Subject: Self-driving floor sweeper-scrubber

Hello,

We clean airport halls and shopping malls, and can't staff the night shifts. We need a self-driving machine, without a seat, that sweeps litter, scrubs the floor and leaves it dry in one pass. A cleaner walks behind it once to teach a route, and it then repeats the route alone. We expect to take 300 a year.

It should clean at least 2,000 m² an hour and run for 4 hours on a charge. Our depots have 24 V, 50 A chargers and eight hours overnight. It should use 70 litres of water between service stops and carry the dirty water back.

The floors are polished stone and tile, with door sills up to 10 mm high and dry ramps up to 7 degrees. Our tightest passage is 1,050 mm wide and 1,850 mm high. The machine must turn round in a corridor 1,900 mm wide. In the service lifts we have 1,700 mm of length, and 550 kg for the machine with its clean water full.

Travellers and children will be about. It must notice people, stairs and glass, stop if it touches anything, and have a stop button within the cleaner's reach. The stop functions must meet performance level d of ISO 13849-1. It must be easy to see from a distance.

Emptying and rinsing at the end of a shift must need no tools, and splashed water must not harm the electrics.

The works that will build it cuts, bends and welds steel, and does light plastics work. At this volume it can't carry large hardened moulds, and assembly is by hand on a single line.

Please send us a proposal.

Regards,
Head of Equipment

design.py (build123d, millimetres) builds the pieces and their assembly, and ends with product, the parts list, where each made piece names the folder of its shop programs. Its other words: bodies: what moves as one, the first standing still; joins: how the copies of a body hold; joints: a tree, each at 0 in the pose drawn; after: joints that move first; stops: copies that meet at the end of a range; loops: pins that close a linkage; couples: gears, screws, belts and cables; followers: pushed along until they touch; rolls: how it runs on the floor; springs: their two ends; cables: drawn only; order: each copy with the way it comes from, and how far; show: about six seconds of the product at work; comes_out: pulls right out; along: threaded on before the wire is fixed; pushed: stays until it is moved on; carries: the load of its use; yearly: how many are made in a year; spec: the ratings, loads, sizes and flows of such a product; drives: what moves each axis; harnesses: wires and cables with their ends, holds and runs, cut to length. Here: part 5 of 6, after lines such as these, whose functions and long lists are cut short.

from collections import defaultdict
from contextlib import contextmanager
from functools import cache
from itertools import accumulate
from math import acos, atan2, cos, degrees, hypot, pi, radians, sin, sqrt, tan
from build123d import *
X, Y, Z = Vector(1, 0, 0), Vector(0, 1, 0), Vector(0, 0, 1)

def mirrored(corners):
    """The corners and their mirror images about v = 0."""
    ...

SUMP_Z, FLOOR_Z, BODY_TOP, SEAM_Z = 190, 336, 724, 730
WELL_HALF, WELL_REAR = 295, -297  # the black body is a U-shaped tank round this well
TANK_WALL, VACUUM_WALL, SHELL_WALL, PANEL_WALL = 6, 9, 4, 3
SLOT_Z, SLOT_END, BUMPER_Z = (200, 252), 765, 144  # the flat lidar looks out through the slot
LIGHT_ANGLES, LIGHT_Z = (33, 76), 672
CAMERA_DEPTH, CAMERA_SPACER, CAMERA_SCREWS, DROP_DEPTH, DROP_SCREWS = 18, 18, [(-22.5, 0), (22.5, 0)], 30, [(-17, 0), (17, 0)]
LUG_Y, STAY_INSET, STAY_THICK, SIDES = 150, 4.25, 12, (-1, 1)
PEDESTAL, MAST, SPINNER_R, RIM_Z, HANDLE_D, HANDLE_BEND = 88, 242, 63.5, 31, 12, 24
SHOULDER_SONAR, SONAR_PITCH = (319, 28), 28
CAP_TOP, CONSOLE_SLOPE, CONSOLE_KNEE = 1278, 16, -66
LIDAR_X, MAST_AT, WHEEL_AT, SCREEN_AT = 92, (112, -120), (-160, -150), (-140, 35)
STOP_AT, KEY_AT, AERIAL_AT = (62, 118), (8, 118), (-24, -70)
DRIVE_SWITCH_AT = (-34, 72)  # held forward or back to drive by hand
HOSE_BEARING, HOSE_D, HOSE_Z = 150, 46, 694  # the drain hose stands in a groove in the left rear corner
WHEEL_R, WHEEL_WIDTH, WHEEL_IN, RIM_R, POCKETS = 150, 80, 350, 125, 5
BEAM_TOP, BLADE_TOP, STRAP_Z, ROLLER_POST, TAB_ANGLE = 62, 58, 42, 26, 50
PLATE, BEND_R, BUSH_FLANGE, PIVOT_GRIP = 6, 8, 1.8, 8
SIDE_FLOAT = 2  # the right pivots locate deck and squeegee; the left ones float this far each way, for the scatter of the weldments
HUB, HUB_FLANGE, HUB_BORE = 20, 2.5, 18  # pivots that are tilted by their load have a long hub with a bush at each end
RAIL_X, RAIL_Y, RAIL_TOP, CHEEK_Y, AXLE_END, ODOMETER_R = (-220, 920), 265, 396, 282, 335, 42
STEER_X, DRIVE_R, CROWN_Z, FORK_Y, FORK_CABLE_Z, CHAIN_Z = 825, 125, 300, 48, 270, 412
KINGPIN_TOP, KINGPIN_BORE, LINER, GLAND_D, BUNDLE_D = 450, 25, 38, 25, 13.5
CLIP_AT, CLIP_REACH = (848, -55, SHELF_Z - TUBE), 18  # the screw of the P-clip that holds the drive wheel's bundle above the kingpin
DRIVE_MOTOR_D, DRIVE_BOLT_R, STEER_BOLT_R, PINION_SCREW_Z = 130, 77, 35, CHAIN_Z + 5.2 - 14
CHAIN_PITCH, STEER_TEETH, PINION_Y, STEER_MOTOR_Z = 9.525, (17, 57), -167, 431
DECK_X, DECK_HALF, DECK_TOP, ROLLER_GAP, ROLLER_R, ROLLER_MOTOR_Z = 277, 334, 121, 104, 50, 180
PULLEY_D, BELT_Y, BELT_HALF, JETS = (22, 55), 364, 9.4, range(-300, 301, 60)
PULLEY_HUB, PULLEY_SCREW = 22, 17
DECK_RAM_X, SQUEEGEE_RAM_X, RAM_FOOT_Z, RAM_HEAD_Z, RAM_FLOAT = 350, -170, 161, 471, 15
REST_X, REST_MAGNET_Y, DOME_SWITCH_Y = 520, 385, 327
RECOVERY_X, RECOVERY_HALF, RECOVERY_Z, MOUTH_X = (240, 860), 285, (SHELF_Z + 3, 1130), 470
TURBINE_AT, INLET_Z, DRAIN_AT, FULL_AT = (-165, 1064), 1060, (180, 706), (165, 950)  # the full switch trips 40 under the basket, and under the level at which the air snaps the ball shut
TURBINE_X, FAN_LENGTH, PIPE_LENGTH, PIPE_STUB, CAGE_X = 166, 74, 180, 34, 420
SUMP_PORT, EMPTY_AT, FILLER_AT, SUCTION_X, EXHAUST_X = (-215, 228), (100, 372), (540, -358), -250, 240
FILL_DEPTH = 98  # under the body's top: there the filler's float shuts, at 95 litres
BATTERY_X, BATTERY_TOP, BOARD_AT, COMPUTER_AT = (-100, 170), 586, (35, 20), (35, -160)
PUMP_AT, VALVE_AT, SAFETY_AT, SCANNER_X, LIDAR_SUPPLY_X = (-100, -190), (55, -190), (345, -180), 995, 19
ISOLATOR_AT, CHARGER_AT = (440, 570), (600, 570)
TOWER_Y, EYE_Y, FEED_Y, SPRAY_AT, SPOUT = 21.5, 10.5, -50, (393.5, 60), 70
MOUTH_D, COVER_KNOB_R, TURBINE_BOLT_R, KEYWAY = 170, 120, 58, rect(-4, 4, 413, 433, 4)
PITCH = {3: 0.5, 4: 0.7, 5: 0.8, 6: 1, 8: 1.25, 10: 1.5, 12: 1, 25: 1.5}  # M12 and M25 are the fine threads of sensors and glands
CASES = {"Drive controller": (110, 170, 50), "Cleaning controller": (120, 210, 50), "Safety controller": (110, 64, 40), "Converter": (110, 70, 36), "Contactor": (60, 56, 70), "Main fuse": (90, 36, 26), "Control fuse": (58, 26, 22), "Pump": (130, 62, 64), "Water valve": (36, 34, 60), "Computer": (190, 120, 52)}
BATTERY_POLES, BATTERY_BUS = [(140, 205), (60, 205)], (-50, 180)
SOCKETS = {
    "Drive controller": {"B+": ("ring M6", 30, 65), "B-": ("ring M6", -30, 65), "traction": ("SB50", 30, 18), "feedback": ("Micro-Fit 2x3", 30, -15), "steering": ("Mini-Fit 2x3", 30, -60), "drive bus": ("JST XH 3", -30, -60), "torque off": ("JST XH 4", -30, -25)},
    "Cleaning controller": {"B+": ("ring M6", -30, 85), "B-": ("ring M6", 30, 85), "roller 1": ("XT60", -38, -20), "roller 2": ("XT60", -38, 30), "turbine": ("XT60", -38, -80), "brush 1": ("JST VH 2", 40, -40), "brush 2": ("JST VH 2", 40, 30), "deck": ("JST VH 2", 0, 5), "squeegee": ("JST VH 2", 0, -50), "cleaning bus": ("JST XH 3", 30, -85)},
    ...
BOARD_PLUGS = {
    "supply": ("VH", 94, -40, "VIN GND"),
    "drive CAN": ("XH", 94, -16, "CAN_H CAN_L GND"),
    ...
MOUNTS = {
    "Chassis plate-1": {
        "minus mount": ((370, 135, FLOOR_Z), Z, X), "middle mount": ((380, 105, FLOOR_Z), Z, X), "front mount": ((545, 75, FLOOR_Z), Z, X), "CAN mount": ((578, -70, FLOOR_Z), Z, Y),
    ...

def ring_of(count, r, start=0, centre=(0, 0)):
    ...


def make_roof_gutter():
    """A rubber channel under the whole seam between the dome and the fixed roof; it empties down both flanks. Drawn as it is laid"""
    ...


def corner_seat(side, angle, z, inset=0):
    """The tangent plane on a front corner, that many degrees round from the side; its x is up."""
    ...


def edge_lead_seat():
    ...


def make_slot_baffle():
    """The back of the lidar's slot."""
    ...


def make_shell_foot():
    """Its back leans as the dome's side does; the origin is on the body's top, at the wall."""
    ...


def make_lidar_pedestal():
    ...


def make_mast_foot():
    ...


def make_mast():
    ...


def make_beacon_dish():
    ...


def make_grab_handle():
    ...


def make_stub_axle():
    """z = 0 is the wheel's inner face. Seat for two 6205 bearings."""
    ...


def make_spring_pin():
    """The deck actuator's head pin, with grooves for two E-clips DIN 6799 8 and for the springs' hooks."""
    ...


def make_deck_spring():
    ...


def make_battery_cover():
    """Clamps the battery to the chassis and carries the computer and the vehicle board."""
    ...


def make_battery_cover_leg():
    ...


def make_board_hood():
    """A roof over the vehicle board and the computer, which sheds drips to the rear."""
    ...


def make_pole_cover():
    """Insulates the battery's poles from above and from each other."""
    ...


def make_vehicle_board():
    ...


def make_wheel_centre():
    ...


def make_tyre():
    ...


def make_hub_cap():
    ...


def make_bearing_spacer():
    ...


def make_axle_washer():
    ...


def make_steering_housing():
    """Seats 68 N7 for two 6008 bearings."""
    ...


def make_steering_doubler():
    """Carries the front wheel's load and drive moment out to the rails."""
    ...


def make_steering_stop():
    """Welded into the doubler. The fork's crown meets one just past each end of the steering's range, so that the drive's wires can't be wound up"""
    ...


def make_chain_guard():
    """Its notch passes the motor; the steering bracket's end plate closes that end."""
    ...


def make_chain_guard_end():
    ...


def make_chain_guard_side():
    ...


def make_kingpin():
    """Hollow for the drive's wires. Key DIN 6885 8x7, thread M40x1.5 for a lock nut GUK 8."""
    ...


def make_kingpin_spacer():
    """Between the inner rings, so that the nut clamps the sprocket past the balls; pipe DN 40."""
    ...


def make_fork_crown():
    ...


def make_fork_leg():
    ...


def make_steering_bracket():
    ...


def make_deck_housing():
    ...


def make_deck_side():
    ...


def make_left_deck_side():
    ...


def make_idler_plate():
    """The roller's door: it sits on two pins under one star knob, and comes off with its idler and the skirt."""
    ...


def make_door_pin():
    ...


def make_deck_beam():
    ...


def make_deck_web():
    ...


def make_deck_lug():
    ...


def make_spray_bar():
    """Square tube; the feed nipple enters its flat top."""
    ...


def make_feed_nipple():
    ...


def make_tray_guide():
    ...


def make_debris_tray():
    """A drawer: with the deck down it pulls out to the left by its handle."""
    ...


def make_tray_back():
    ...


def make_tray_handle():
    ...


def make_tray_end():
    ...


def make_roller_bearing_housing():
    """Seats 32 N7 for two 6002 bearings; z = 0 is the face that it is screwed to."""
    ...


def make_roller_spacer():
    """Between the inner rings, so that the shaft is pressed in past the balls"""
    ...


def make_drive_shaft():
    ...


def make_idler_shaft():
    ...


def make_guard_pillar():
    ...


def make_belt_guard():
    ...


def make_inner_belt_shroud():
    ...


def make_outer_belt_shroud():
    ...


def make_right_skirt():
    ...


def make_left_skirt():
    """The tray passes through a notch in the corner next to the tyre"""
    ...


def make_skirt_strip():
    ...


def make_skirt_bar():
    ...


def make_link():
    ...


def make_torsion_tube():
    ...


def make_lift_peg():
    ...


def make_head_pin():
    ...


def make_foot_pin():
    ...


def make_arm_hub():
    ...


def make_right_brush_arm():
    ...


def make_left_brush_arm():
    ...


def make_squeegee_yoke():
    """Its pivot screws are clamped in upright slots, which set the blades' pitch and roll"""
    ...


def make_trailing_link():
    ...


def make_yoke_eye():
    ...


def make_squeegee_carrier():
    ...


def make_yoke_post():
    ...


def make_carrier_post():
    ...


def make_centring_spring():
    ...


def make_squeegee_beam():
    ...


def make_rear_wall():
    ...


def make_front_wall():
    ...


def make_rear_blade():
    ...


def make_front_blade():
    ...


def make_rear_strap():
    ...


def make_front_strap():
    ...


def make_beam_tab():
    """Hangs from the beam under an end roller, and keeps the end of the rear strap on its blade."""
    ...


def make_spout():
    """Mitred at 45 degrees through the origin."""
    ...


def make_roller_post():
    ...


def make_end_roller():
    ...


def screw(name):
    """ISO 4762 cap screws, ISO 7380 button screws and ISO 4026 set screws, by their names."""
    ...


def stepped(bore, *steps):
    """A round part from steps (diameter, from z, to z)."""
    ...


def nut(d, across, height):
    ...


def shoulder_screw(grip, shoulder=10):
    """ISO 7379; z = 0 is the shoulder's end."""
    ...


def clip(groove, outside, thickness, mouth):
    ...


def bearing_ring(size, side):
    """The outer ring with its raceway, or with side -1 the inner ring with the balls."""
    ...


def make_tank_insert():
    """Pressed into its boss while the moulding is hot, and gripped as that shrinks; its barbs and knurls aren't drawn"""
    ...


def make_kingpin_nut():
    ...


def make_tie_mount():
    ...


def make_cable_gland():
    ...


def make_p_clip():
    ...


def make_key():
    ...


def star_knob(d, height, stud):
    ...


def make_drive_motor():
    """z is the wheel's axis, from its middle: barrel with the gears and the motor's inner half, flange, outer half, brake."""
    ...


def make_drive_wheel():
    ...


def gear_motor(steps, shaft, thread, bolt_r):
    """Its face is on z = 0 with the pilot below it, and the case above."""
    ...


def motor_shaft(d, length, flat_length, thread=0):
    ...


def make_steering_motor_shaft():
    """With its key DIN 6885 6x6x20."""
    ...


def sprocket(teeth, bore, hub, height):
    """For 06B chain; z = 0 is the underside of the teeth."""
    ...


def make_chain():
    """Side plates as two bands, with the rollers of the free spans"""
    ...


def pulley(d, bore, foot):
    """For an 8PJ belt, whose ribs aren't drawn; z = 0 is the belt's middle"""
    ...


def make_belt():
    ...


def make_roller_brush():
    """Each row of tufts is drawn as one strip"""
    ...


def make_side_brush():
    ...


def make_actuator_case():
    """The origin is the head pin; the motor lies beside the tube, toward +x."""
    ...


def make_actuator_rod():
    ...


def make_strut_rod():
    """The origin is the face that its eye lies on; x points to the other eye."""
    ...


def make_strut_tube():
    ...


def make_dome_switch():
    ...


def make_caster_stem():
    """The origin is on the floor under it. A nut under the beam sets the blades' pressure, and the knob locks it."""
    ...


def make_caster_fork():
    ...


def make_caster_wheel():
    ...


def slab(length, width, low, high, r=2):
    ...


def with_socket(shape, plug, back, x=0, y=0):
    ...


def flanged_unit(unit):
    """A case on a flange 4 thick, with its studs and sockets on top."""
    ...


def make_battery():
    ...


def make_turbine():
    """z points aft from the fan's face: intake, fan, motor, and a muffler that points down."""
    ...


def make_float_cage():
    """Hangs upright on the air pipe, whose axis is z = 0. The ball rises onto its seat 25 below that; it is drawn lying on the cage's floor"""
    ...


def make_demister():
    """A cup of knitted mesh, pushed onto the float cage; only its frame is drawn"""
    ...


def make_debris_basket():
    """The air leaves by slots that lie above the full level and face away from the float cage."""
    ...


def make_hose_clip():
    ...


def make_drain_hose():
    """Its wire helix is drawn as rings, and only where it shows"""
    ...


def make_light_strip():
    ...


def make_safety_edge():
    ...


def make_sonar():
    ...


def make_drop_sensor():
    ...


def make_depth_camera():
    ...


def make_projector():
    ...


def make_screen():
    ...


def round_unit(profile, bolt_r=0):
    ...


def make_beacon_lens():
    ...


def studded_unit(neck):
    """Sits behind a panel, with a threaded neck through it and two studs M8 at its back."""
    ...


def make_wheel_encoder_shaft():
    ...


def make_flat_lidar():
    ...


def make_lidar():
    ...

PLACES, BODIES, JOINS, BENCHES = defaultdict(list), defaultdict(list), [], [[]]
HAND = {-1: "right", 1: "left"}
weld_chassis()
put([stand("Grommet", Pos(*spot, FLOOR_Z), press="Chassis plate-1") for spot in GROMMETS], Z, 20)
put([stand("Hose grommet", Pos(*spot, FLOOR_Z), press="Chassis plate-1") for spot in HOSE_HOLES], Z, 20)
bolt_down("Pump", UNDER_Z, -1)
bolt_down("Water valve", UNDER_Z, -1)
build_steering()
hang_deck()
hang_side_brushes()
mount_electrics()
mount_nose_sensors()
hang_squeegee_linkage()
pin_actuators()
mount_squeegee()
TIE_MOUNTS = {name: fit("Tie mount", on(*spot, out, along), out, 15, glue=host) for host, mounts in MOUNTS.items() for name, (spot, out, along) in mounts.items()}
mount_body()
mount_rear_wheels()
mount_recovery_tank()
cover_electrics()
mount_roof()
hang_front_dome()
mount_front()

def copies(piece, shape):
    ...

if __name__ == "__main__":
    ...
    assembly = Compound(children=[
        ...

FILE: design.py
        *copies("Fork crown", make_fork_crown()),  # Fork crown
        *copies("Fork leg", make_fork_leg()),  # Fork leg
        *copies("Steering bracket", make_steering_bracket()),  # Steering bracket
        *copies("Steering doubler", make_steering_doubler()),  # Steering doubler
        *copies("Steering stop", make_steering_stop()),  # Steering stop
        *copies("Chain guard", make_chain_guard()),  # Chain guard
        *copies("Chain guard side", make_chain_guard_side()),  # Chain guard side
        *copies("Chain guard end", make_chain_guard_end()),  # Chain guard end
        *copies("Slot baffle", make_slot_baffle()),  # Slot baffle
        *copies("Right brush arm", make_right_brush_arm()),  # Right brush arm
        *copies("Left brush arm", make_left_brush_arm()),  # Left brush arm
        *copies("Arm hub", make_arm_hub()),  # Arm hub
        *copies("Stub axle", make_stub_axle()),  # Stub axle
        *copies("Kingpin", make_kingpin()),  # Kingpin
        *copies("Battery cover", make_battery_cover()),  # Battery cover
        *copies("Battery cover leg", make_battery_cover_leg()),  # Battery cover leg
        *copies("Board hood", make_board_hood()),  # Board hood
        *copies("Pole cover", make_pole_cover()),  # Pole cover
        *copies("Kingpin spacer", make_kingpin_spacer()),  # Kingpin spacer
        *copies("Steering housing", make_steering_housing()),  # Steering housing
        *copies("Bearing spacer", make_bearing_spacer()),  # Bearing spacer
        *copies("Axle washer", make_axle_washer()),  # Axle washer
        *copies("Deck housing", make_deck_housing()),  # Deck housing
        *copies("Deck side", make_deck_side()),  # Deck side
        *copies("Left deck side", make_left_deck_side()),  # Left deck side
        *copies("Door pin", make_door_pin()),  # Door pin
        *copies("Idler plate", make_idler_plate()),  # Idler plate
        *copies("Deck beam", make_deck_beam()),  # Deck beam
        *copies("Deck web", make_deck_web()),  # Deck web
        *copies("Deck lug", make_deck_lug()),  # Deck lug
        *copies("Spray bar", make_spray_bar()),  # Spray bar
        *copies("Feed nipple", make_feed_nipple()),  # Feed nipple
        *copies("Debris tray", make_debris_tray()),  # Debris tray
        *copies("Tray end", make_tray_end()),  # Tray end
        *copies("Tray back", make_tray_back()),  # Tray back
        *copies("Tray handle", make_tray_handle()),  # Tray handle
        *copies("Tray guide", make_tray_guide()),  # Tray guide
        *copies("Drive shaft", make_drive_shaft()),  # Drive shaft
        *copies("Idler shaft", make_idler_shaft()),  # Idler shaft
        *copies("Roller spacer", make_roller_spacer()),  # Roller spacer
        *copies("Belt guard", make_belt_guard()),  # Belt guard
        *copies("Skirt strip", make_skirt_strip()),  # Skirt strip
        *copies("Skirt bar", make_skirt_bar()),  # Skirt bar
        *copies("Lift link", make_link()),  # Lift link
        *copies("Trailing link", make_trailing_link()),  # Trailing link
        *copies("Torsion tube", make_torsion_tube()),  # Torsion tube
        *copies("Lift peg", make_lift_peg()),  # Lift peg
        *copies("Spring pin", make_spring_pin()),  # Spring pin
        *copies("Deck spring", make_deck_spring()),  # Deck spring
        *copies("Head pin", make_head_pin()),  # Head pin
        *copies("Foot pin", make_foot_pin()),  # Foot pin
        *copies("Squeegee yoke", make_squeegee_yoke()),  # Squeegee yoke
        *copies("Yoke eye", make_yoke_eye()),  # Yoke eye
        *copies("Squeegee carrier", make_squeegee_carrier()),  # Squeegee carrier
        *copies("Yoke post", make_yoke_post()),  # Yoke post
        *copies("Carrier post", make_carrier_post()),  # Carrier post
        *copies("Centring spring", make_centring_spring()),  # Centring spring
        *copies("Squeegee beam", make_squeegee_beam()),  # Squeegee beam
        *copies("Beam tab", make_beam_tab()),  # Beam tab
        *copies("Rear wall", make_rear_wall()),  # Rear wall
        *copies("Front wall", make_front_wall()),  # Front wall
        *copies("Rear strap", make_rear_strap()),  # Rear strap
        *copies("Front strap", make_front_strap()),  # Front strap
        *copies("Spout", make_spout()),  # Spout
        *copies("Roller post", make_roller_post()),  # Roller post
        *copies("Grab handle", make_grab_handle()),  # Grab handle
        *copies("Shell foot", make_shell_foot()),  # Shell foot
        *copies("Inner belt shroud", make_inner_belt_shroud()),  # Inner belt shroud
        *copies("Outer belt shroud", make_outer_belt_shroud()),  # Outer belt shroud
        *copies("Roller bearing housing", make_roller_bearing_housing()),  # Roller bearing housing
        *copies("Guard pillar", make_guard_pillar()),  # Guard pillar
        *copies("Lidar pedestal", make_lidar_pedestal()),  # Lidar pedestal
        *copies("Mast", make_mast()),  # Mast
        *copies("Mast foot", make_mast_foot()),  # Mast foot
        *copies("Beacon dish", make_beacon_dish()),  # Beacon dish
        *copies("Wheel centre", make_wheel_centre()),  # Wheel centre
        *copies("Tyre", make_tyre()),  # Tyre
        *copies("Rear blade", make_rear_blade()),  # Rear blade
        *copies("Front blade", make_front_blade()),  # Front blade
        *copies("Right skirt", make_right_skirt()),  # Right skirt
        *copies("Left skirt", make_left_skirt()),  # Left skirt
        *copies("Hub cap", make_hub_cap()),  # Hub cap
        *copies("End roller", make_end_roller()),  # End roller
        *copies("Vehicle board", make_vehicle_board()),  # Vehicle board
        *copies("Cap screw M3x6", screw("Cap M3x6")),  # Cap screw M3x6
        *copies("Cap screw M3x8", screw("Cap M3x8")),  # Cap screw M3x8
        *copies("Cap screw M3x25", screw("Cap M3x25")),  # Cap screw M3x25
        *copies("Cap screw M5x10", screw("Cap M5x10")),  # Cap screw M5x10
        *copies("Cap screw M5x12", screw("Cap M5x12")),  # Cap screw M5x12
        *copies("Cap screw M5x16", screw("Cap M5x16")),  # Cap screw M5x16
        *copies("Cap screw M6x8", screw("Cap M6x8")),  # Cap screw M6x8
        *copies("Cap screw M6x10", screw("Cap M6x10")),  # Cap screw M6x10
        *copies("Cap screw M6x12", screw("Cap M6x12")),  # Cap screw M6x12
        *copies("Cap screw M6x16", screw("Cap M6x16")),  # Cap screw M6x16
        *copies("Cap screw M8x16", screw("Cap M8x16")),  # Cap screw M8x16
        *copies("Cap screw M8x20", screw("Cap M8x20")),  # Cap screw M8x20
        *copies("Cap screw M8x25", screw("Cap M8x25")),  # Cap screw M8x25
        *copies("Cap screw M10x20", screw("Cap M10x20")),  # Cap screw M10x20
        *copies("Button screw M5x8", screw("Button M5x8")),  # Button screw M5x8
        *copies("Button screw M5x10", screw("Button M5x10")),  # Button screw M5x10
        *copies("Button screw M5x12", screw("Button M5x12")),  # Button screw M5x12
        *copies("Button screw M6x12", screw("Button M6x12")),  # Button screw M6x12
        *copies("Button screw M6x20", screw("Button M6x20")),  # Button screw M6x20
        *copies("Lid magnet", stepped(0, (15, 0, 3))),  # Lid magnet
        *copies("Dome magnet", stepped(0, (25, 0, 3))),  # Dome magnet
        *copies("Tray magnet", stepped(0, (15, 0, 3))),  # Tray magnet
        *copies("Lock nut", nut(8, 13, 6.8)),  # Lock nut
        *copies("Thin nut", nut(8, 13, 4)),  # Thin nut
        *copies("Hub nut", nut(12, 18, 10.8)),  # Hub nut
        *copies("Cap seal", Torus(25.5, 1)),  # Cap seal
        *copies("Set screw M5x8", screw("Set M5x8")),  # Set screw M5x8
        *copies("Clinch nut M5", stepped(5, (6.4, -0.9, 0), (8.7, 0, 2))),  # Clinch nut M5
        *copies("Standoff", stepped(3, (4.2, 0, 10))),  # Standoff
        *copies("Shell insert", stepped(5, (6, -6, 0))),  # Shell insert
        *copies("E-clip", clip(8, 16, 1, 6.8)),  # E-clip
        *copies("Washer M5", stepped(5.3, (10, 0, 1))),  # Washer M5
        *copies("Washer M6", stepped(6.4, (12, 0, 1.6))),  # Washer M6
        *copies("Washer M8", stepped(8.4, (16, 0, 1.6))),  # Washer M8
        *copies("Body washer", stepped(10.5, (40, 0, 2))),  # Body washer
        *copies("Shelf washer", stepped(10.5, (40, 0, 5))),  # Shelf washer
        *copies("Inner ring 6002", bearing_ring(6002, -1)),  # Inner ring 6002
        *copies("Outer ring 6002", bearing_ring(6002, 1)),  # Outer ring 6002
        *copies("Inner ring 6205", bearing_ring(6205, -1)),  # Inner ring 6205
        *copies("Outer ring 6205", bearing_ring(6205, 1)),  # Outer ring 6205
        *copies("Inner ring 6008", bearing_ring(6008, -1)),  # Inner ring 6008
        *copies("Outer ring 6008", bearing_ring(6008, 1)),  # Outer ring 6008
        *copies("Kingpin nut", make_kingpin_nut()),  # Kingpin nut
        *copies("Idler circlip", clip(14.3, 19, 1, 2)),  # Idler circlip
        *copies("Kingpin key", make_key()),  # Kingpin key
        *copies("Pivot screw", shoulder_screw(PIVOT_GRIP)),  # Pivot screw
        *copies("Long pivot screw", shoulder_screw(PIVOT_GRIP + 2 * SIDE_FLOAT)),  # Long pivot screw
        *copies("Hub screw", shoulder_screw(HUB + 2 * HUB_FLANGE, 16)),  # Hub screw
        *copies("Hub bush", stepped(16.05, (24, 0.1, HUB_FLANGE), (HUB_BORE + 0.06, 0.1, 12))),  # Hub bush
        *copies("Roller screw", shoulder_screw(25)),  # Roller screw
        *copies("Pivot bush", stepped(10.05, (18, 0.1, BUSH_FLANGE), (12.06, 0.1, BUSH_FLANGE + PLATE))),  # Pivot bush
        *copies("Tank insert", make_tank_insert()),  # Tank insert
        *copies("Panel nut M12", nut(12, 17, 4)),  # Panel nut M12
        *copies("Panel nut M20", nut(20, 26, 4)),  # Panel nut M20
        *copies("Panel nut M22", nut(22, 27, 4)),  # Panel nut M22
        *copies("Tie mount", make_tie_mount()),  # Tie mount
        *copies("Rivet nut", stepped(6, (9, -12, 0))),  # Rivet nut
        *copies("Grommet", stepped(26, (38, 0, 2), (32, -8, 0))),  # Grommet
        *copies("Hose grommet", stepped(56, (70, 0, 2), (64, -8, 0))),  # Hose grommet
        *copies("Roller washer", stepped(10.5, (30, 0, 2.5))),  # Roller washer
        *copies("Sensor nut", nut(12, 18, 6)),  # Sensor nut
        *copies("Spinner insert", stepped(6, (6.9, -10, 0))),  # Spinner insert
        *copies("Hose cuff", stepped(37.6, (50, -24, 0))),  # Hose cuff
        *copies("Hose clip", make_hose_clip()),  # Hose clip
        *copies("Handle washer", stepped(6.4, (36, 0, 2))),  # Handle washer
        *copies("Foot washer", stepped(6.4, (25, 0, 1.5))),  # Foot washer
        *copies("Encoder washer", stepped(20.2, (50, 0, 2))),  # Encoder washer
        *copies("Swing buffer", stepped(0, (8, -15, 0), (30, 0, 15))),  # Swing buffer
        *copies("Clamp knob", star_knob(40, 26, 0)),  # Clamp knob
        *copies("Cover knob", star_knob(40, 26, 20)),  # Cover knob
        *copies("Caster knob", star_knob(70, 38, 0)),  # Caster knob
        *copies("Drive motor", make_drive_motor()),  # Drive motor
        *copies("Drive wheel", make_drive_wheel()),  # Drive wheel
        *copies("Steering motor", gear_motor([(50, -3, 0), (80, 0, 84), (57, 84, 172), (50, 172, 188)], 20, 6, STEER_BOLT_R)),  # Steering motor
        *copies("Steering motor shaft", make_steering_motor_shaft()),  # Steering motor shaft
        *copies("Roller motor", gear_motor([(40, -3, 0), (100, 0, 18), (96, 18, 165), (100, 165, 190)], 12, 6, 36)),  # Roller motor
        *copies("Roller motor shaft", motor_shaft(12, 52, 16)),  # Roller motor shaft
        *copies("Brush motor", gear_motor([(26, -4, 0), (66, 0, 52), (62, 52, 150)], 12, 5, 26)),  # Brush motor
        *copies("Brush motor shaft", motor_shaft(12, 36, 23, 6)),  # Brush motor shaft
        *copies("Actuator case", make_actuator_case()),  # Actuator case
        *copies("Actuator rod", make_actuator_rod()),  # Actuator rod
        *copies("Steering sprocket", sprocket(STEER_TEETH[1], 40, 70, 25)),  # Steering sprocket
        *copies("Steering pinion", sprocket(STEER_TEETH[0], 20, 38, 22)),  # Steering pinion
        *copies("Steering chain", make_chain()),  # Steering chain
        *copies("Roller pulley", pulley(PULLEY_D[1], 15, -18)),  # Roller pulley
        *copies("Motor pulley", pulley(PULLEY_D[0], 12, -12)),  # Motor pulley
        *copies("Roller belt", make_belt()),  # Roller belt
        *copies("Roller brush", make_roller_brush()),  # Roller brush
        *copies("Side brush", make_side_brush()),  # Side brush
        *copies("Caster stem", make_caster_stem()),  # Caster stem
        *copies("Caster fork", make_caster_fork()),  # Caster fork
        *copies("Caster wheel", make_caster_wheel()),  # Caster wheel
        *copies("Pole ring", stepped(66.05, (96, 0, 8))),  # Pole ring
        *copies("Odometer", stepped(0, (12, 0, 80))),  # Odometer
        *copies("Battery", make_battery()),  # Battery
        *copies("Battery pad", slab(200, 40, -6, 0)),  # Battery pad
        *copies("Drive controller", flanged_unit("Drive controller")),  # Drive controller
        *copies("Cleaning controller", flanged_unit("Cleaning controller")),  # Cleaning controller
        *copies("Safety controller", flanged_unit("Safety controller")),  # Safety controller
        *copies("Converter", flanged_unit("Converter")),  # Converter
        *copies("Contactor", flanged_unit("Contactor")),  # Contactor
        *copies("Main fuse", flanged_unit("Main fuse")),  # Main fuse
        *copies("Control fuse", flanged_unit("Control fuse")),  # Control fuse
        *copies("Pump", flanged_unit("Pump")),  # Pump
        *copies("Water valve", flanged_unit("Water valve")),  # Water valve
        *copies("Computer", flanged_unit("Computer")),  # Computer
        *copies("Isolator", studded_unit(36)),  # Isolator
        *copies("Charge socket", with_socket(studded_unit(22), "JST XH 2", -34, y=22)),  # Charge socket
        *copies("Door catch", slab(46, 40, 0, 16)),  # Door catch
        *copies("Roof gutter", make_roof_gutter()),  # Roof gutter
        *copies("Strut rod", make_strut_rod()),  # Strut rod
        *copies("Strut tube", make_strut_tube()),  # Strut tube
        *copies("Lug insert", stepped(8, (11, -14, 0))),  # Lug insert
        *copies("Rest magnet", stepped(0, (15, 0, 3))),  # Rest magnet
        *copies("Dome switch", make_dome_switch()),  # Dome switch
        *copies("Switch actuator", slab(44, 12, 0, 11)),  # Switch actuator
        *copies("Cable gland", make_cable_gland()),  # Cable gland
        *copies("P-clip", make_p_clip()),  # P-clip
        *copies("Turbine", make_turbine()),  # Turbine
        *copies("Float cage", make_float_cage()),  # Float cage
        *copies("Air sleeve", stepped(38, (48, 0, 60))),  # Air sleeve
        *copies("Demister", make_demister()),  # Demister
        *copies("Debris basket", make_debris_basket()),  # Debris basket
        *copies("Level switch", stepped(0, (15, -48, -6), (16.2, -6, 0), (26, 0, 14))),  # Level switch
        *copies("Water filter", stepped(8, (16.2, -10, 0), (26, 0, 14), (44, 14, 60), (10, 60, 76))),  # Water filter
        *copies("Filler valve", stepped(0, (44, -FILL_DEPTH - 25, 25 - FILL_DEPTH), (20, 25 - FILL_DEPTH, -12), (50, -12, 0), (66, 0, 12), (26, 12, 34))),  # Filler valve
        *copies("Drain hose", make_drain_hose()),  # Drain hose
        *copies("Drain plug", stepped(0, (40, -12, 0), (46, 0, 20))),  # Drain plug
        *copies("Drain cap", round_unit([(0, -10), (11.1, -10), (11.1, 0), (27, 0), (27, 30, 5), (0, 30)])),  # Drain cap

        *copies("Hose clamp", stepped(HOSE_D, (HOSE_D + 1.6, 0, 12))),  # Hose clamp
        *copies("Safety edge", make_safety_edge()),  # Safety edge
        *copies("Flat lidar", make_flat_lidar()),  # Flat lidar
        *copies("Front sonar", make_sonar()),  # Front sonar
        *copies("Side sonar", make_sonar()),  # Side sonar
        *copies("Drop sensor", make_drop_sensor()),  # Drop sensor
        *copies("Light strip", make_light_strip()),  # Light strip
        *copies("Projector", make_projector()),  # Projector
        *copies("Depth camera", make_depth_camera()),  # Depth camera
        *copies("Camera spacer", stepped(3.2, (10, 0, CAMERA_SPACER))),  # Camera spacer
        *copies("Touchscreen", make_screen()),  # Touchscreen
        *copies("Stop button", round_unit([(0, -42), (11, -42), (11, 0), (15, 0), (15, 6), (10, 6), (10, 10), (20, 10), (20, 22, 6), (0, 22)])),  # Stop button
        *copies("Key switch", stepped(0, (22, -42, 0), (29, 0, 6), (18, 6, 11))),  # Key switch
        *copies("Drive switch", stepped(0, (22, -42, 0), (29, 0, 3), (18, 3, 7))),  # Drive switch
        *copies("Aerial", round_unit([(0, -14), (6, -14), (6, 0), (12, 0), (11, 10), (5, 16), (3.5, 31), (0, 31)])),  # Aerial
        *copies("Wheel encoder", with_socket(stepped(10.05, (36, -45, -PANEL_WALL - 2.1), (20, -6, 6)), "JST PH 4", -45, 11.5)),  # Wheel encoder
        *copies("Wheel encoder shaft", make_wheel_encoder_shaft()),  # Wheel encoder shaft
        *copies("Spinner stem", stepped(0, (6, -9, 0), (15, 0, 24), (8, 24, 40))),  # Spinner stem
        *copies("Spinner knob", round_unit([(4.05, 24.1), (8, 24.1), (23, 38, 6), (17, 51, 8), (0, 51), (0, 40.1), (4.05, 40.1)])),  # Spinner knob
        *copies("Lidar", make_lidar()),  # Lidar
        *copies("Lidar window", stepped(104, (111, 10, 58))),  # Lidar window
        *copies("Beacon base", round_unit([(0, 0), (45, 0), (49, 56), (0, 56)], 32)),  # Beacon base
        *copies("Beacon bezel", round_unit([(0, 56), (51, 56, 2), (51, 68, 2), (0, 68)])),  # Beacon bezel
        *copies("Beacon lens", make_beacon_lens()),  # Beacon lens
    ])


# ---------------------------------------------------------------- the product
S235, S355, STAINLESS, ALUMINIUM = "mild steel S235", "structural steel S355", "stainless steel 304", "aluminium 6061-T6"
WHITE, BLACK, COATED, ORANGE = "#e6e4dc paint", "#29292c plastic", "#29292c paint", "#f4763c plastic"


def made(material, finish, *names):
    return {name: {"folder": name.lower().replace(" ", "_"), "material": material, "finish": finish} for name in names}


def unit(name, grams, finish, **words):
    return {"bought": name, "grams": grams, "finish": finish, **words}


def threads(d, start, end, spots=((0, 0),), male=False, pitch=None):
    return [{"male": male, "d": d, "pitch": pitch or PITCH[d], "from": [*s, start], "to": [*s, end]} for s in spots]


def cross_thread(inner, outer, z):
    return [{"male": False, "d": 5, "pitch": PITCH[5], "from": [outer, 0, z], "to": [inner, 0, z]}]


PIECES = {
    **made("ABS", WHITE, "Front dome", "Rear shell", "Right shoulder panel", "Left shoulder panel", "Console cap", "Roof lid"),
    **made("ABS", BLACK, "Front cover", "Dome grip", "Lower lug", "Pole cover"),
    **made("ABS", "#e6e4dc plastic", "Right upper lug", "Left upper lug", "Right dome lug", "Left dome lug", "Lid arm", "Lid block", "Dome rest", "Camera cradle"),
    **made("PETG", "#e6e4dc plastic", "Lid frame"),
    **made("ABS", "#e0b020 plastic", "Basket saddle"),
    **made("HDPE", "black plastic", "Tank tie"),
    **made("acetal (POM)", "black plastic", "Deck skid"),
    **made("bakelite", "black plastic", "Hand wheel"),
    **made("HDPE", BLACK, "Body tank"),
    **made("HDPE", "#8a9096 plastic", "Recovery tank", "Inlet pipe", "Drain pipe"),
    **made("acrylic", "clear", "Tank cover"),
    **made("foam", "black rubber", "Cover gasket", "Camera gasket"),
    **made(S235, COATED, "Right access panel", "Left access panel", "Service door", "Service panel", "Bumper band", "Bumper shelf", "Bumper post", "Chassis plate"),
    **made(S235, COATED, "Rail", "Axle cheek", "Axle tube", "Yoke lug", "Deck bracket", "Brush hanger", "Cover stay", "Actuator tower"),
    **made(S235, COATED, "Portal post", "Front post", "Shelf bar", "Cross bar", "Console bracket", "Nose stud", "Dome bracket", "Tank shelf"),
    **made(S235, COATED, "Fork crown", "Fork leg", "Steering bracket", "Steering doubler", "Chain guard", "Chain guard side", "Chain guard end", "Slot baffle"),
    **made(S235, COATED, "Right brush arm", "Left brush arm", "Arm hub", "Deck tower", "Spring anchor", "Catch post", "Panel stud", "Turbine bracket", "Slot rim"),
    **made(S235, COATED, "Strut lug", "Sensor plate", "Cover stud", "Clip tab", "Cable guard", "Steering stop"),
    **made(S355, COATED, "Stub axle", "Kingpin"),
    **made(S235, "zinc steel", "Battery cover", "Battery cover leg", "Steering housing", "Bearing spacer", "Axle washer", "Kingpin spacer", "Board hood"),
    **made(STAINLESS, "stainless steel", "Deck housing", "Deck side", "Idler plate", "Deck beam", "Deck web", "Deck lug", "Spray bar", "Feed nipple"),
    **made(STAINLESS, "stainless steel", "Debris tray", "Tray end", "Drive shaft", "Idler shaft", "Belt guard", "Skirt strip", "Lift link", "Lift peg"),
    **made(STAINLESS, "stainless steel", "Torsion tube", "Head pin", "Foot pin", "Squeegee yoke", "Yoke eye", "Squeegee carrier", "Squeegee beam", "Rear wall"),
    **made(STAINLESS, "stainless steel", "Front wall", "Rear strap", "Front strap", "Spout", "Roller post", "Grab handle", "Shell foot", "Beam tab"),
    **made(STAINLESS, "stainless steel", "Inner belt shroud", "Outer belt shroud", "Left deck side", "Guard pillar", "Door pin", "Skirt bar", "Roller spacer"),
    **made(STAINLESS, "stainless steel", "Tray back", "Tray handle", "Tray guide", "Spring pin", "Deck spring", "Yoke post", "Carrier post", "Centring spring"),
    **made(ALUMINIUM, "aluminium", "Roller bearing housing", "Trailing link"),
    **made(ALUMINIUM, WHITE, "Lidar pedestal"),
    **made(S355, WHITE, "Mast"),
    **made(S235, WHITE, "Mast foot", "Beacon dish"),
    **made("aluminium A356", "#d6d2d0 paint", "Wheel centre"),
    **made("rubber NR", "#66634c rubber", "Tyre"),
    **made("rubber NR", "#c9604f rubber", "Rear blade", "Front blade"),
    **made("rubber NR", "black rubber", "Right skirt", "Left skirt"),
    **made("acetal (POM)", "#6d6b6e plastic", "Hub cap"),
    **made("acetal (POM)", ORANGE, "End roller"),
    **made("acetal (POM)", "white plastic", "Kingpin liner"),
    **made("FR4", "green", "Vehicle board"),
    "Cap screw M3x6": {"bought": "ISO4762 M3x6"},
    "Cap screw M3x8": {"bought": "ISO4762 M3x8"},
    "Cap screw M3x25": {"bought": "ISO4762 M3x25"},
    "Cap screw M5x10": {"bought": "ISO4762 M5x10"},
    "Cap screw M5x12": {"bought": "ISO4762 M5x12"},
    "Cap screw M5x16": {"bought": "ISO4762 M5x16"},
    "Cap screw M6x8": {"bought": "ISO4762 M6x8"},
    "Cap screw M6x10": {"bought": "ISO4762 M6x10"},
    "Cap screw M6x12": {"bought": "ISO4762 M6x12"},
    "Cap screw M6x16": {"bought": "ISO4762 M6x16"},
    "Cap screw M8x16": {"bought": "ISO4762 M8x16"},
    "Cap screw M8x20": {"bought": "ISO4762 M8x20"},
    "Cap screw M8x25": {"bought": "ISO4762 M8x25"},
    "Cap screw M10x20": {"bought": "ISO4762 M10x20"},
    "Button screw M5x8": {"bought": "ISO7380 M5x8", "finish": "stainless steel"},
    "Button screw M5x10": {"bought": "ISO7380 M5x10", "finish": "stainless steel"},
    "Button screw M5x12": {"bought": "ISO7380 M5x12", "finish": "stainless steel"},
    "Button screw M6x12": {"bought": "ISO7380 M6x12", "finish": "stainless steel"},
    "Button screw M6x20": {"bought": "ISO7380 M6x20", "finish": "stainless steel"},
    "Lid magnet": {"bought": "MAGNET 15x3"},
    "Dome magnet": {"bought": "MAGNET 25x3"},
    "Tray magnet": {"bought": "MAGNET 15x3"},
    "Rest magnet": {"bought": "MAGNET 15x3"},
    "Lock nut": {"bought": "ISO4032 M8", "finish": "stainless steel"},
    "Thin nut": {"bought": "ISO4035 M8", "finish": "stainless steel"},
    "Hub nut": {"bought": "ISO4032 M12", "finish": "stainless steel"},
    "Cap seal": {"bought": "ORING 49x2"},
    "Set screw M5x8": {"bought": "ISO4026 M5x8"},
    "Clinch nut M5": {"bought": "CLINCH M5"},
    "Standoff": {"bought": "STANDOFF M3x10"},
    "Shell insert": {"bought": "INSERT M5x6"},
    "E-clip": {"bought": "DIN6799 8"},
    "Washer M5": {"bought": "ISO7089 M5"},
    "Washer M6": {"bought": "ISO7089 M6"},
    "Washer M8": {"bought": "ISO7089 M8"},
    "Body washer": unit("washer 10.5x40x2, stainless", 18, "stainless steel"),
    "Shelf washer": unit("washer 10.5x40x5, stainless", 46, "stainless steel"),
    "Inner ring 6002": unit("sealed ball bearing 6002-2RS", 11, "steel"),
    "Outer ring 6002": unit("sealed ball bearing 6002-2RS", 21, "steel"),
    "Inner ring 6205": unit("sealed ball bearing 6205-2RS", 48, "steel"),
    "Outer ring 6205": unit("sealed ball bearing 6205-2RS", 82, "steel"),
    "Inner ring 6008": unit("sealed ball bearing 6008-2RS", 78, "steel"),
    "Outer ring 6008": unit("sealed ball bearing 6008-2RS", 117, "steel"),
    "Kingpin nut": unit("self-locking shaft nut GUK 8, M40x1.5", 85, "zinc steel", threads=threads(40, 0, 9, pitch=1.5)),
    "Idler circlip": unit("circlip DIN 471 15, stainless", 1, "stainless steel", flexible=True),
    "Kingpin key": unit("parallel key DIN 6885 A 8x7x20", 8, "steel"),
    "Pivot screw": unit("shoulder screw ISO 7379 10x8 M8, stainless", 20, "stainless steel", threads=threads(8, 0, -13, male=True)),
    "Long pivot screw": unit("shoulder screw ISO 7379 10x12 M8, stainless", 22, "stainless steel", threads=threads(8, 0, -13, male=True)),
    "Hub screw": unit("shoulder screw ISO 7379 16x25 M12, stainless", 88, "stainless steel", threads=threads(12, 0, -18, male=True, pitch=1.75)),
    "Hub bush": unit("flanged plain bearing 16x18x12, polymer", 2, "#d9d2b0 plastic", material="acetal (POM)"),
    "Roller screw": unit("shoulder screw ISO 7379 10x25 M8, stainless", 30, "stainless steel", threads=threads(8, 0, -13, male=True)),
    "Pivot bush": unit("flanged plain bearing 10x12x8, polymer", 1, "#d9d2b0 plastic", material="acetal (POM)"),
    "Tank insert": unit("blind barbed tank insert M8, 20 across, brass", 44, "brass", threads=threads(8, 0, -15)),
    "Panel nut M12": unit("panel nut M12x1", 4, "zinc steel", threads=threads(12, 0, 4, pitch=1)),
    "Panel nut M20": unit("panel nut M20x1", 8, "zinc steel", threads=threads(20, 0, 4, pitch=1)),
    "Panel nut M22": unit("panel nut M22x1", 8, "zinc steel", threads=threads(22, 0, 4, pitch=1)),
    "Tie mount": unit("self-adhesive cable tie mount 20x20", 0.8, "black plastic", material="ABS"),
    "Rivet nut": unit("flush rivet nut M6", 3, "zinc steel", threads=threads(6, 0, -12)),
    "Grommet": unit("cable grommet for a 32 hole", 6, "black rubber", material="rubber EPDM"),
    "Hose grommet": unit("open grommet for a 64 hole", 12, "black rubber", material="rubber EPDM"),
    "Roller washer": unit("large washer ISO 7093 10, stainless", 12, "stainless steel"),
    "Sensor nut": unit("sensor nut M12x1", 8, "zinc steel", threads=threads(12, 0, 6)),
    "Spinner insert": unit("knurled bond-in nut M6x10, brass", 1, "brass", threads=threads(6, 0, -10)),
    "Hose cuff": unit("push-on hose cuff, bore 38", 24, "black rubber", material="rubber EPDM"),
    "Hose clip": unit("spring clip for a 46 hose, stainless", 12, "stainless steel", flexible=True),
    "Handle washer": unit("washer 6.4x36x2, stainless", 15, "stainless steel"),
    "Foot washer": unit("washer 6.4x25x1.5, stainless", 5, "stainless steel"),
    "Air sleeve": unit("hose, bore 38, 60 long", 45, "black rubber", material="rubber EPDM"),
    "Encoder washer": unit("washer 20x50x2, stainless", 26, "stainless steel"),
    "Swing buffer": unit("rubber buffer 30x15 with stud M8x15", 25, "black rubber", threads=threads(8, 0, -15, male=True)),
    "Clamp knob": unit("star knob 40 with thread M8", 24, "black plastic", threads=threads(8, 0, 22)),
    "Cover knob": unit("star knob 40 with stainless stud M8x20", 31, "black plastic", threads=threads(8, 0, -20, male=True)),
    "Caster knob": unit("star knob 70 with thread M8", 55, ORANGE, threads=threads(8, 0, 22)),
    "Drive motor": unit("drive wheel unit 250x80: motor 24 V 1000 W, planetary gearbox 25:1, encoder and spring brake with hand release", 14500, "#3a3d42 paint", threads=threads(8, FORK_Y, 36, ring_of(6, DRIVE_BOLT_R))),
    "Drive wheel": unit("drive wheel unit 250x80: motor 24 V 1000 W, planetary gearbox 25:1, encoder and spring brake with hand release", 8500, "#66634c rubber"),
    "Steering motor": unit("servo gear motor 24 V 150 W, planetary gearbox 50:1 of size 80, multi-turn absolute encoder", 4200, "#3a3d42 paint", threads=threads(6, 0, 12, ring_of(4, STEER_BOLT_R, 45))),
    "Steering motor shaft": unit("servo gear motor 24 V 150 W, planetary gearbox 50:1 of size 80, multi-turn absolute encoder", 135, "steel"),
    "Roller motor": unit("permanent-magnet motor 24 V 370 W 2250 rpm, sealed", 6400, "#3a3d42 paint", threads=threads(6, 0, 12, ring_of(4, 36, 45))),
    "Roller motor shaft": unit("permanent-magnet motor 24 V 370 W 2250 rpm, sealed", 62, "steel"),
    "Brush motor": unit("gear motor 24 V 60 W, planetary gearbox 30:1, sealed", 1900, "#3a3d42 paint", threads=threads(5, 0, 12, ring_of(4, 26, 45))),
    "Brush motor shaft": unit("gear motor 24 V 60 W, planetary gearbox 30:1, sealed", 45, "stainless steel", threads=threads(6, -36, -22)),
    "Actuator case": unit("linear actuator 24 V 40 W, 750 N, stroke 110, self-locking lead screw with adjustable limit switches", 950, "aluminium"),
    "Actuator rod": unit("linear actuator 24 V 40 W, 750 N, stroke 110, self-locking lead screw with adjustable limit switches", 200, "chrome"),
    "Steering sprocket": unit("sprocket 06B, 57 teeth, bore 40 with keyway", 1350, "blackened steel"),
    "Steering pinion": unit("sprocket 06B, 17 teeth, bore 20 with keyway", 175, "blackened steel", threads=cross_thread(10, 19, 14)),
    "Steering chain": unit("roller chain 06B, 74 links", 150, "steel"),
    "Roller pulley": unit("poly-V pulley 8PJ 55, bore 15", 160, "aluminium", threads=cross_thread(7.5, 15, PULLEY_SCREW)),
    "Motor pulley": unit("poly-V pulley 8PJ 22, bore 12", 100, "zinc steel", threads=cross_thread(6, 15, PULLEY_SCREW)),
    "Roller belt": unit("elastic poly-V belt 8PJ 390, stretched to 403", 30, "black rubber", material="rubber EPDM"),
    "Roller brush": unit("cylinder brush 100x660, nylon", 1500, "#4a4a50 plastic", material="PA6"),
    "Side brush": unit("side brush 350, nylon on polypropylene", 550, "#38383a plastic", material="PA6"),
    "Caster stem": unit("swivel caster 40 with stem M8", 35, "black plastic", threads=threads(8, 48, BEAM_TOP + 14, male=True)),
    "Caster fork": unit("swivel caster 40 with stem M8", 65, "black plastic"),
    "Caster wheel": unit("swivel caster 40 with stem M8", 20, "black plastic"),
    "Pole ring": unit("magnetic pole ring 66x96, 128 poles", 110, "#403830 plastic"),
    "Odometer": unit("quadrature Hall sensor M12x1, 5 V", 45, "nickel", threads=threads(12, 0, 80, male=True)),
    "Battery": unit("LiFePO4 battery 24 V 314 Ah with BMS protection, thermistors and CAN", 57000, "#2f4a6b paint"),
    "Battery pad": unit("self-adhesive rubber pad 200x40x6", 55, "black rubber", material="rubber EPDM"),
    "Drive controller": unit("two-axis motor controller 24 V, 120 A and 15 A, potted, with brake output, two-channel safe-torque-off input and CAN", 1400, "aluminium"),
    "Cleaning controller": unit("seven-channel motor controller 24 V 100 A, potted, with electronic fuses, CAN", 1700, "aluminium"),
    "Safety controller": unit("configurable safety controller 24 V 4 W, PL d, potted: three two-channel inputs with test pulses, contactor monitoring, safe speed and direction from two encoders, three safe outputs", 380, "#e0b020 plastic"),
    "Converter": unit("isolated DC converter 24 V to 24 V 200 W, fused input and outputs, remote on-off", 520, "aluminium"),
    "Contactor": unit("sealed contactor 200 A with precharge resistor and mirror contact, coil 24 V 6 W", 480, "black plastic"),
    "Main fuse": unit("fuse 175 A in its holder", 140, "black plastic"),
    "Control fuse": unit("fuse 15 A in its holder", 60, "black plastic"),
    "Pump": unit("diaphragm pump 24 V 30 W, 4 l/min", 650, "black plastic"),
    "Water valve": unit("solenoid valve 24 V 6 W", 180, "black plastic"),
    "Computer": unit("fanless industrial computer 24 V 60 W with IMU, CAN, Ethernet, 4G and Wi-Fi", 2200, "#55595f paint"),
    "Isolator": unit("battery isolator switch 200 A", 230, "#c0281e plastic", threads=threads(22, 0, 14, male=True, pitch=1)),
    "Charge socket": unit("charge socket 24 V 50 A, fused, with an interlock contact that the plug opens", 150, "#e0b020 plastic", threads=threads(22, 0, 14, male=True, pitch=1)),
    "Door catch": unit("door catch, magnet 60 N", 35, "black plastic"),
    "Roof gutter": unit("self-adhesive gutter seal profile 22x14, 2 m", 240, "black rubber", material="rubber EPDM"),
    "Strut rod": unit("gas strut 6/15, 60 N, stroke 90, damped both ways", 35, "chrome"),
    "Strut tube": unit("gas strut 6/15, 60 N, stroke 90, damped both ways", 75, "black paint"),
    "Lug insert": unit("heat-set insert M8x14, brass", 5, "brass", threads=threads(8, 0, -14)),
    "Dome switch": unit("coded magnetic safety switch, two channels, with its lead", 40, "#e0b020 plastic"),
    "Switch actuator": unit("coded magnet block, self-adhesive", 15, "#e0b020 plastic"),
    "Cable gland": unit("cable gland M25x1.5, clamps 11 to 17", 45, "nickel", threads=threads(GLAND_D, 0, -10, male=True)),
    "P-clip": unit("rubber-lined P-clip 14, DIN 3016", 12, "zinc steel"),
    "Turbine": unit("vacuum turbine motor 24 V 500 W, 17 kPa, with muffler", 3100, "#55595f paint", threads=threads(6, FAN_LENGTH, FAN_LENGTH - 12, ring_of(3, TURBINE_BOLT_R))),
    "Float cage": unit("ball float shut-off in its cage, ball 56 of 46 g, for pipe 40", 120, "white plastic", material="PP"),
    "Demister": unit("demister and foam guard of knitted mesh, for a float cage 70", 55, "white plastic", material="PP"),
    "Debris basket": unit("strainer basket 170 with side inlet 38 and slotted back, ABS", 220, "#e0b020 plastic", material="ABS"),
    "Level switch": unit("side-mount float switch with push-in seal", 30, "white plastic"),
    "Water filter": unit("strainer with shut-off valve and push-in tank seal", 140, "white plastic"),
    "Filler valve": unit("vented push-in filler 50 with hose coupling and float valve, adjustable in height", 160, "#2a62b8 plastic"),
    "Drain hose": unit("corrugated drain hose with steel helix and smooth cuffs, bore 40, least inner bend radius 46", 620, "black rubber", material="rubber EPDM"),
    "Drain cap": unit("drain fitting with screw cap and push-in tank seal", 45, "black plastic"),
    "Drain plug": unit("drain hose plug 40", 45, "black rubber", material="rubber EPDM"),
    "Hose clamp": unit("hose clamp band 40-60, stainless", 11, "stainless steel", flexible=True),
    "Safety edge": unit("safety edge switch, two normally closed channels, sealed M8 socket, self-adhesive", 650, "#303032 rubber", material="rubber EPDM"),
    "Flat lidar": unit("2D lidar sensor 24 V 3 W, Ethernet", 160, "black plastic", threads=threads(5, 0, 10, mirrored([(0, 16)]))),
    "Front sonar": unit("ultrasonic sensor pair 5 V, black, self-adhesive", 35, "black plastic"),
    "Side sonar": unit("ultrasonic sensor pair 5 V, white, self-adhesive", 35, "white plastic"),
    "Drop sensor": unit("time-of-flight drop sensor 5 V", 40, "black plastic", threads=threads(3, -DROP_DEPTH, 6 - DROP_DEPTH, DROP_SCREWS)),
    "Light strip": unit("LED light strip 24 V 3 W, self-adhesive", 30, "#e8ecff plastic"),
    "Projector": unit("blue line projector 24 V 1 W", 15, "#4a30e0 plastic"),
    "Depth camera": unit("depth camera module, 87 x 58 degrees, USB 5 V 2 W", 45, "black plastic", threads=threads(3, -CAMERA_DEPTH, 5 - CAMERA_DEPTH, CAMERA_SCREWS)),
    "Camera spacer": unit("spacer sleeve 3.2x10x18, aluminium", 3.5, "aluminium"),
    "Touchscreen": unit("touchscreen 7 inch, USB-C 5 V 5 W, with adhesive gasket", 420, "#1b2233 plastic"),
    "Stop button": unit("emergency stop switch 22 mm, twist release, two normally closed contacts with positive opening", 70, "#b01e28 plastic", threads=threads(22, 0, -42, male=True, pitch=1)),
    "Key switch": unit("key switch 22 mm, two poles", 60, "brass", threads=threads(22, 0, -42, male=True, pitch=1)),
    "Drive switch": unit("hold-to-run rocker switch 22 mm, forward and reverse, spring return", 45, "black plastic", threads=threads(22, 0, -42, male=True, pitch=1)),
    "Aerial": unit("stub aerial 4G and Wi-Fi", 25, "black plastic", threads=threads(12, 0, -14, male=True, pitch=1)),
    "Wheel encoder": unit("steering input encoder 5 V with friction brake", 170, "black plastic", threads=threads(20, -3, 6, male=True, pitch=1)),
    "Wheel encoder shaft": unit("steering input encoder 5 V with friction brake", 35, "stainless steel", threads=threads(5, 24, 12)),
    "Spinner stem": unit("spinner knob 40 with stud M6", 30, "chrome", threads=threads(6, 0, -9, male=True)),
    "Spinner knob": unit("spinner knob 40 with stud M6", 70, "chrome"),
    "Lidar": unit("16-line lidar sensor 24 V 12 W, Ethernet", 800, "aluminium", threads=threads(5, 0, 10, ring_of(3, 40))),
    "Lidar window": unit("16-line lidar sensor 24 V 12 W, Ethernet", 60, "#0b2f55 plastic"),
    "Beacon base": unit("LED beacon lamp 24 V 5 W", 170, "#14142a plastic", threads=threads(5, 0, 10, ring_of(3, 32))),
    "Beacon bezel": unit("LED beacon lamp 24 V 5 W", 30, "chrome"),
    "Beacon lens": unit("LED beacon lamp 24 V 5 W", 110, "#c81e46 plastic"),
}


# ---------------------------------------------------------------- wiring
def terminal(copy, by, at, out, row=None):
    return {"on": copy, "by": by, "at": list(at), "out": list(out), **({"row": list(row)} if row else {})}


def lead(copy, at, out):
    return terminal(copy, "lead", at, out)


def plug_behind(piece, k, plug, depth, x=0):
    place = PLACES[piece][k - 1] * Pos(x, 0, -depth)
    return terminal(f"{piece}-{k}", plug, place.position, -place.z_axis.direction, place.x_axis.direction)


def socket(unit, name, out=Z, layer=0):
    """A plug in a unit's socket, or a ring on its stud with that many rings under it."""
    (plug, x, y), base = SOCKETS[unit][name], PLACES[unit][0].position
    return {**terminal(f"{unit}-1", plug, base + Vector(x, y, CASES[unit][2] + 8 + 3 * layer), out, Z if plug.startswith("ring") else X), "keyed": "coloured label"}


def panel_stud(copy, spot, side, out, layer=0):
    return terminal(copy, "ring M8", (spot[0] + 19 * side, 260 - 3 * layer, spot[1]), out, -Y)


ENDS = {
    **{name: {"board": "Vehicle board-1", "ref": f"J{k}", "keyed": "coloured label"} for k, name in enumerate(BOARD_PLUGS, 1)},
    **{f"{name} socket": socket(unit, name) for unit, sockets in SOCKETS.items() for name, (plug, _, _) in sockets.items() if not plug.startswith("ring")},
    "battery plus": terminal("Battery-1", "ring M8", (*BATTERY_POLES[0], BATTERY_TOP + 8), X, Z),
    "battery minus": terminal("Battery-1", "ring M8", (*BATTERY_POLES[1], BATTERY_TOP + 8), (X - Y).normalized(), Z),
    "fuse in": socket("Main fuse", "in", -X), "fuse out": socket("Main fuse", "out", X),
    "control fuse in": socket("Control fuse", "in", -X), "control fuse out": socket("Control fuse", "out", X),
    "isolator in": panel_stud("Isolator-1", ISOLATOR_AT, -1, -Z), "isolator tap": panel_stud("Isolator-1", ISOLATOR_AT, 1, Z, 1), "isolator out": panel_stud("Isolator-1", ISOLATOR_AT, 1, -Z),
    "charge plus": panel_stud("Charge socket-1", CHARGER_AT, -1, Z), "charge minus": panel_stud("Charge socket-1", CHARGER_AT, 1, X),
    "charge interlock": terminal("Charge socket-1", "JST XH 2", (CHARGER_AT[0], 266, CHARGER_AT[1] - 22), -Y, X),
    "battery bus": terminal("Battery-1", "JST XH 3", (*BATTERY_BUS, BATTERY_TOP - 5), Z, X),
    "contactor in": socket("Contactor", "in", Y), "contactor tap": socket("Contactor", "in", X, 1),
    "contactor out": socket("Contactor", "out", -Y), "contactor out 2": socket("Contactor", "out", X, 1),
    "cleaning plus": socket("Cleaning controller", "B+", Y), "cleaning minus": socket("Cleaning controller", "B-", Y), "cleaning minus 2": socket("Cleaning controller", "B-", X, 1),
    "drive plus": socket("Drive controller", "B+", Y), "drive minus": socket("Drive controller", "B-", -X), "drive minus 2": socket("Drive controller", "B-", -Y, 1), "drive minus 3": socket("Drive controller", "B-", Y, 2),
    "traction socket": {**socket("Drive controller", "traction"), "fitted_in_place": True},  # its contacts snap into the housing once they are through the kingpin
    "drive motor": lead("Drive motor-1", (STEER_X, 108, DRIVE_R + DRIVE_MOTOR_D / 2), Z),
    "steering motor": lead("Steering motor-1", (STEER_X - 28.5, PINION_Y, 560), -X),
    "turbine": lead("Turbine-1", (TURBINE_X - 116, TURBINE_AT[0], TURBINE_AT[1] - 44), -Z),
    "deck actuator": lead("Actuator case-1", (DECK_RAM_X - 38, 0, RAM_HEAD_Z - 16), Z),
    "squeegee actuator": lead("Actuator case-2", (SQUEEGEE_RAM_X + 38, 0, RAM_HEAD_Z - 16), Z),
    "pump": lead("Pump-1", (PUMP_AT[0], PUMP_AT[1] + 31, 295), Y),
    "valve": lead("Water valve-1", (VALVE_AT[0], VALVE_AT[1] + 17, 285), Y),
    "filter": terminal("Water filter-1", "fitting", (SUMP_PORT[0], 76 - WELL_HALF, SUMP_PORT[1]), Y),
    "spray bar": terminal("Feed nipple-1", "fitting", (SPRAY_AT[0], FEED_Y, SPRAY_AT[1] + 31), Z),
    **{f"{unit.lower()} {port}": terminal(f"{unit}-1", "fitting", PLACES[unit][0].position + Vector(s * (CASES[unit][0] / 2 + 16), 0, -30), X * s) for unit in ("Pump", "Water valve") for s, port in zip(SIDES, ("inlet", "outlet"))},
    "clean level": lead("Level switch-1", (WELL_REAR + 14, *EMPTY_AT), X),
    "dirty level": lead("Level switch-2", (RECOVERY_X[0] - 14, *FULL_AT), -X),
    "safety edge": terminal("Safety edge-1", "M8 4", edge_lead_seat().origin, -edge_lead_seat().z_dir, Z),
    "flat lidar": terminal("Flat lidar-1", "M8 4", (SCANNER_X - 11, -24, SLOT_Z[0] + 11), -Y, X),
    "flat lidar supply": terminal("Flat lidar-1", "M8 3", (SCANNER_X - 11, 24, SLOT_Z[0] + 11), Y, X),
    "lidar supply": plug_behind("Lidar", 1, "M8 3", 0, LIDAR_SUPPLY_X),
    "dome switch": lead("Dome switch-1", (REST_X - 30, DOME_SWITCH_Y, BODY_TOP + 6), -X),
    "nose camera": plug_behind("Depth camera", 1, "USB-C", CAMERA_DEPTH),
    "nose sonar": {**plug_behind("Front sonar", 3, "JST PH 4", 22, -SONAR_PITCH / 2), "keyed": "coloured label"},
    "lidar": plug_behind("Lidar", 1, "M12 8", 0),
    "beacon lamp": {**terminal("Beacon base-1", "screw", (*MAST_AT, CAP_TOP + MAST), -Z, X), "pitch": 3.5},
    "aerial": lead("Aerial-1", (*AERIAL_AT, CAP_TOP - 14), -Z),
    "stop button": terminal("Stop button-1", "screw", (*STOP_AT, CAP_TOP - 42), -Z, X),
    "key switch": terminal("Key switch-1", "screw", (*KEY_AT, CAP_TOP - 42), -Z, X),
    "drive switch": terminal("Drive switch-1", "screw", (*DRIVE_SWITCH_AT, CAP_TOP - 42), -Z, X),
    "wheel encoder": plug_behind("Wheel encoder", 1, "JST PH 4", 45, 11.5),
    "screen": plug_behind("Touchscreen", 1, "USB-C", 26),
}
for k, (s, hand) in enumerate(HAND.items(), 1):
    shoulder = 3 - k  # the left panel goes on first
    light = corner_seat(s, sum(LIGHT_ANGLES) / 2, LIGHT_Z, 8)
    ENDS |= {
        f"{hand} roller motor": lead(f"Roller motor-{k}", (DECK_X - 25, s * (DECK_HALF - 190), ROLLER_MOTOR_Z - 20), Y * -s),
        f"{hand} brush motor": lead(f"Brush motor-{k}", (PLACES["Brush motor"][k - 1] * Pos(-31, 0, 85)).position, -X),
        f"{hand} odometer": lead(f"Odometer-{k}", (0, s * (WHEEL_IN - 79), WHEEL_R + ODOMETER_R), Y * -s),
        f"{hand} front sonar": plug_behind("Front sonar", k, "JST PH 4", 22, -SONAR_PITCH / 2),
        f"{hand} light": terminal(f"Light strip-{k}", "JST PH 2", light.origin, -light.z_dir, Z),
        f"{hand} drop sensor": plug_behind("Drop sensor", k, "JST PH 3", DROP_DEPTH),
        f"{hand} side sonar": plug_behind("Side sonar", shoulder, "JST PH 4", 22, -SONAR_PITCH / 2),
        f"{hand} projector": plug_behind("Projector", shoulder, "JST PH 2", 26),
        f"{hand} camera": plug_behind("Depth camera", 1 + shoulder, "USB-C", CAMERA_DEPTH),
    }
HOLDS = {name: {"tie": TIE_MOUNTS[name], "at": list(Vector(*spot) + out * 10), "along": list(along)} for mounts in MOUNTS.values() for name, (spot, out, along) in mounts.items()}
HOLDS |= {"control fork": {"at": [150, 75, 645], "along": [1, 0, 0]}, "roof fork": {"at": [-20, 108, 712], "along": [0, 0.5, 1]}, "data fork": {"at": [40, -228, 750], "along": [0.3, -0.7, 1]}}
HOLDS |= {
    "frame clip": {"by": "P-clip-1", "at": list(Vector(CLIP_AT) + (CLIP_REACH, 0, BUNDLE_D / 2 + 2.5)), "along": [0, 1, 0]},
    "fork gland": {"by": "Cable gland-1", "at": [STEER_X, FORK_Y + 23, FORK_CABLE_Z], "along": [0, 1, 0]},
}


def harness(name, after, runs, wires=(), cables=(), cover=None):
    stops = [stop for run in runs for stop in run if isinstance(stop, str)]
    return {
        "name": name, "after": after, "ends": {s: ENDS[s] for s in stops if s in ENDS}, "holds": {s: HOLDS[s] for s in stops if s in HOLDS},
        "runs": [{"via": run, "cover": cover} if cover else run for run in runs], "wires": list(wires), "cables": list(cables),
    }


def power_cable(net, mm2, amps, *run):
    return harness(f"{run[0]} to {run[-1]}".capitalize(), "@service panel", [run], [[net, f"{run[0]}.1", f"{run[-1]}.1", f"{mm2} mm2 silicone {'black' if net == 'B-' else 'red'}", amps]])


def wires(start, end, nets, size, amps, first=1):
    colour = lambda net, k: "red" if "+" in net or net == "VIN" else "black" if net in ("GND", "M-") else ("white", "blue", "yellow", "green")[k % 4]
    return [[net, f"{start}.{first + k}", f"{end}.{k + 1}", f"{size} {colour(net, k)}", amps] for k, net in enumerate(nets.split())]


def fan_out(header, *loads, size="AWG24", amps=0.3):
    """The pins of a header on the vehicle board go in turn to the loads (end, number of wires)."""
    nets, starts = BOARD_PLUGS[header][3].split(), accumulate((n for _, n in loads), initial=0)
    return [wire for (end, n), k in zip(loads, starts) for wire in wires(header, end, " ".join(nets[k : k + n]), size, amps, k + 1)]


def motor_cable(mm2, amps, *run, after="@service panel"):
    return harness(run[-1].capitalize(), after, [run], wires(run[0], run[-1], "M+ M-", f"{mm2} mm2 silicone", amps), cover="braid")


def water_hose(*run):
    return harness(f"Hose to the {run[-1]}", "@service panel", [run], cables=[{"kind": "PU hose 10x8", "d": 10, "from": run[0], "to": run[-1]}])


def data_cable(kind, d, start, end):
    return {"kind": kind, "d": d, "from": start, "to": end, "amps": 0.5}
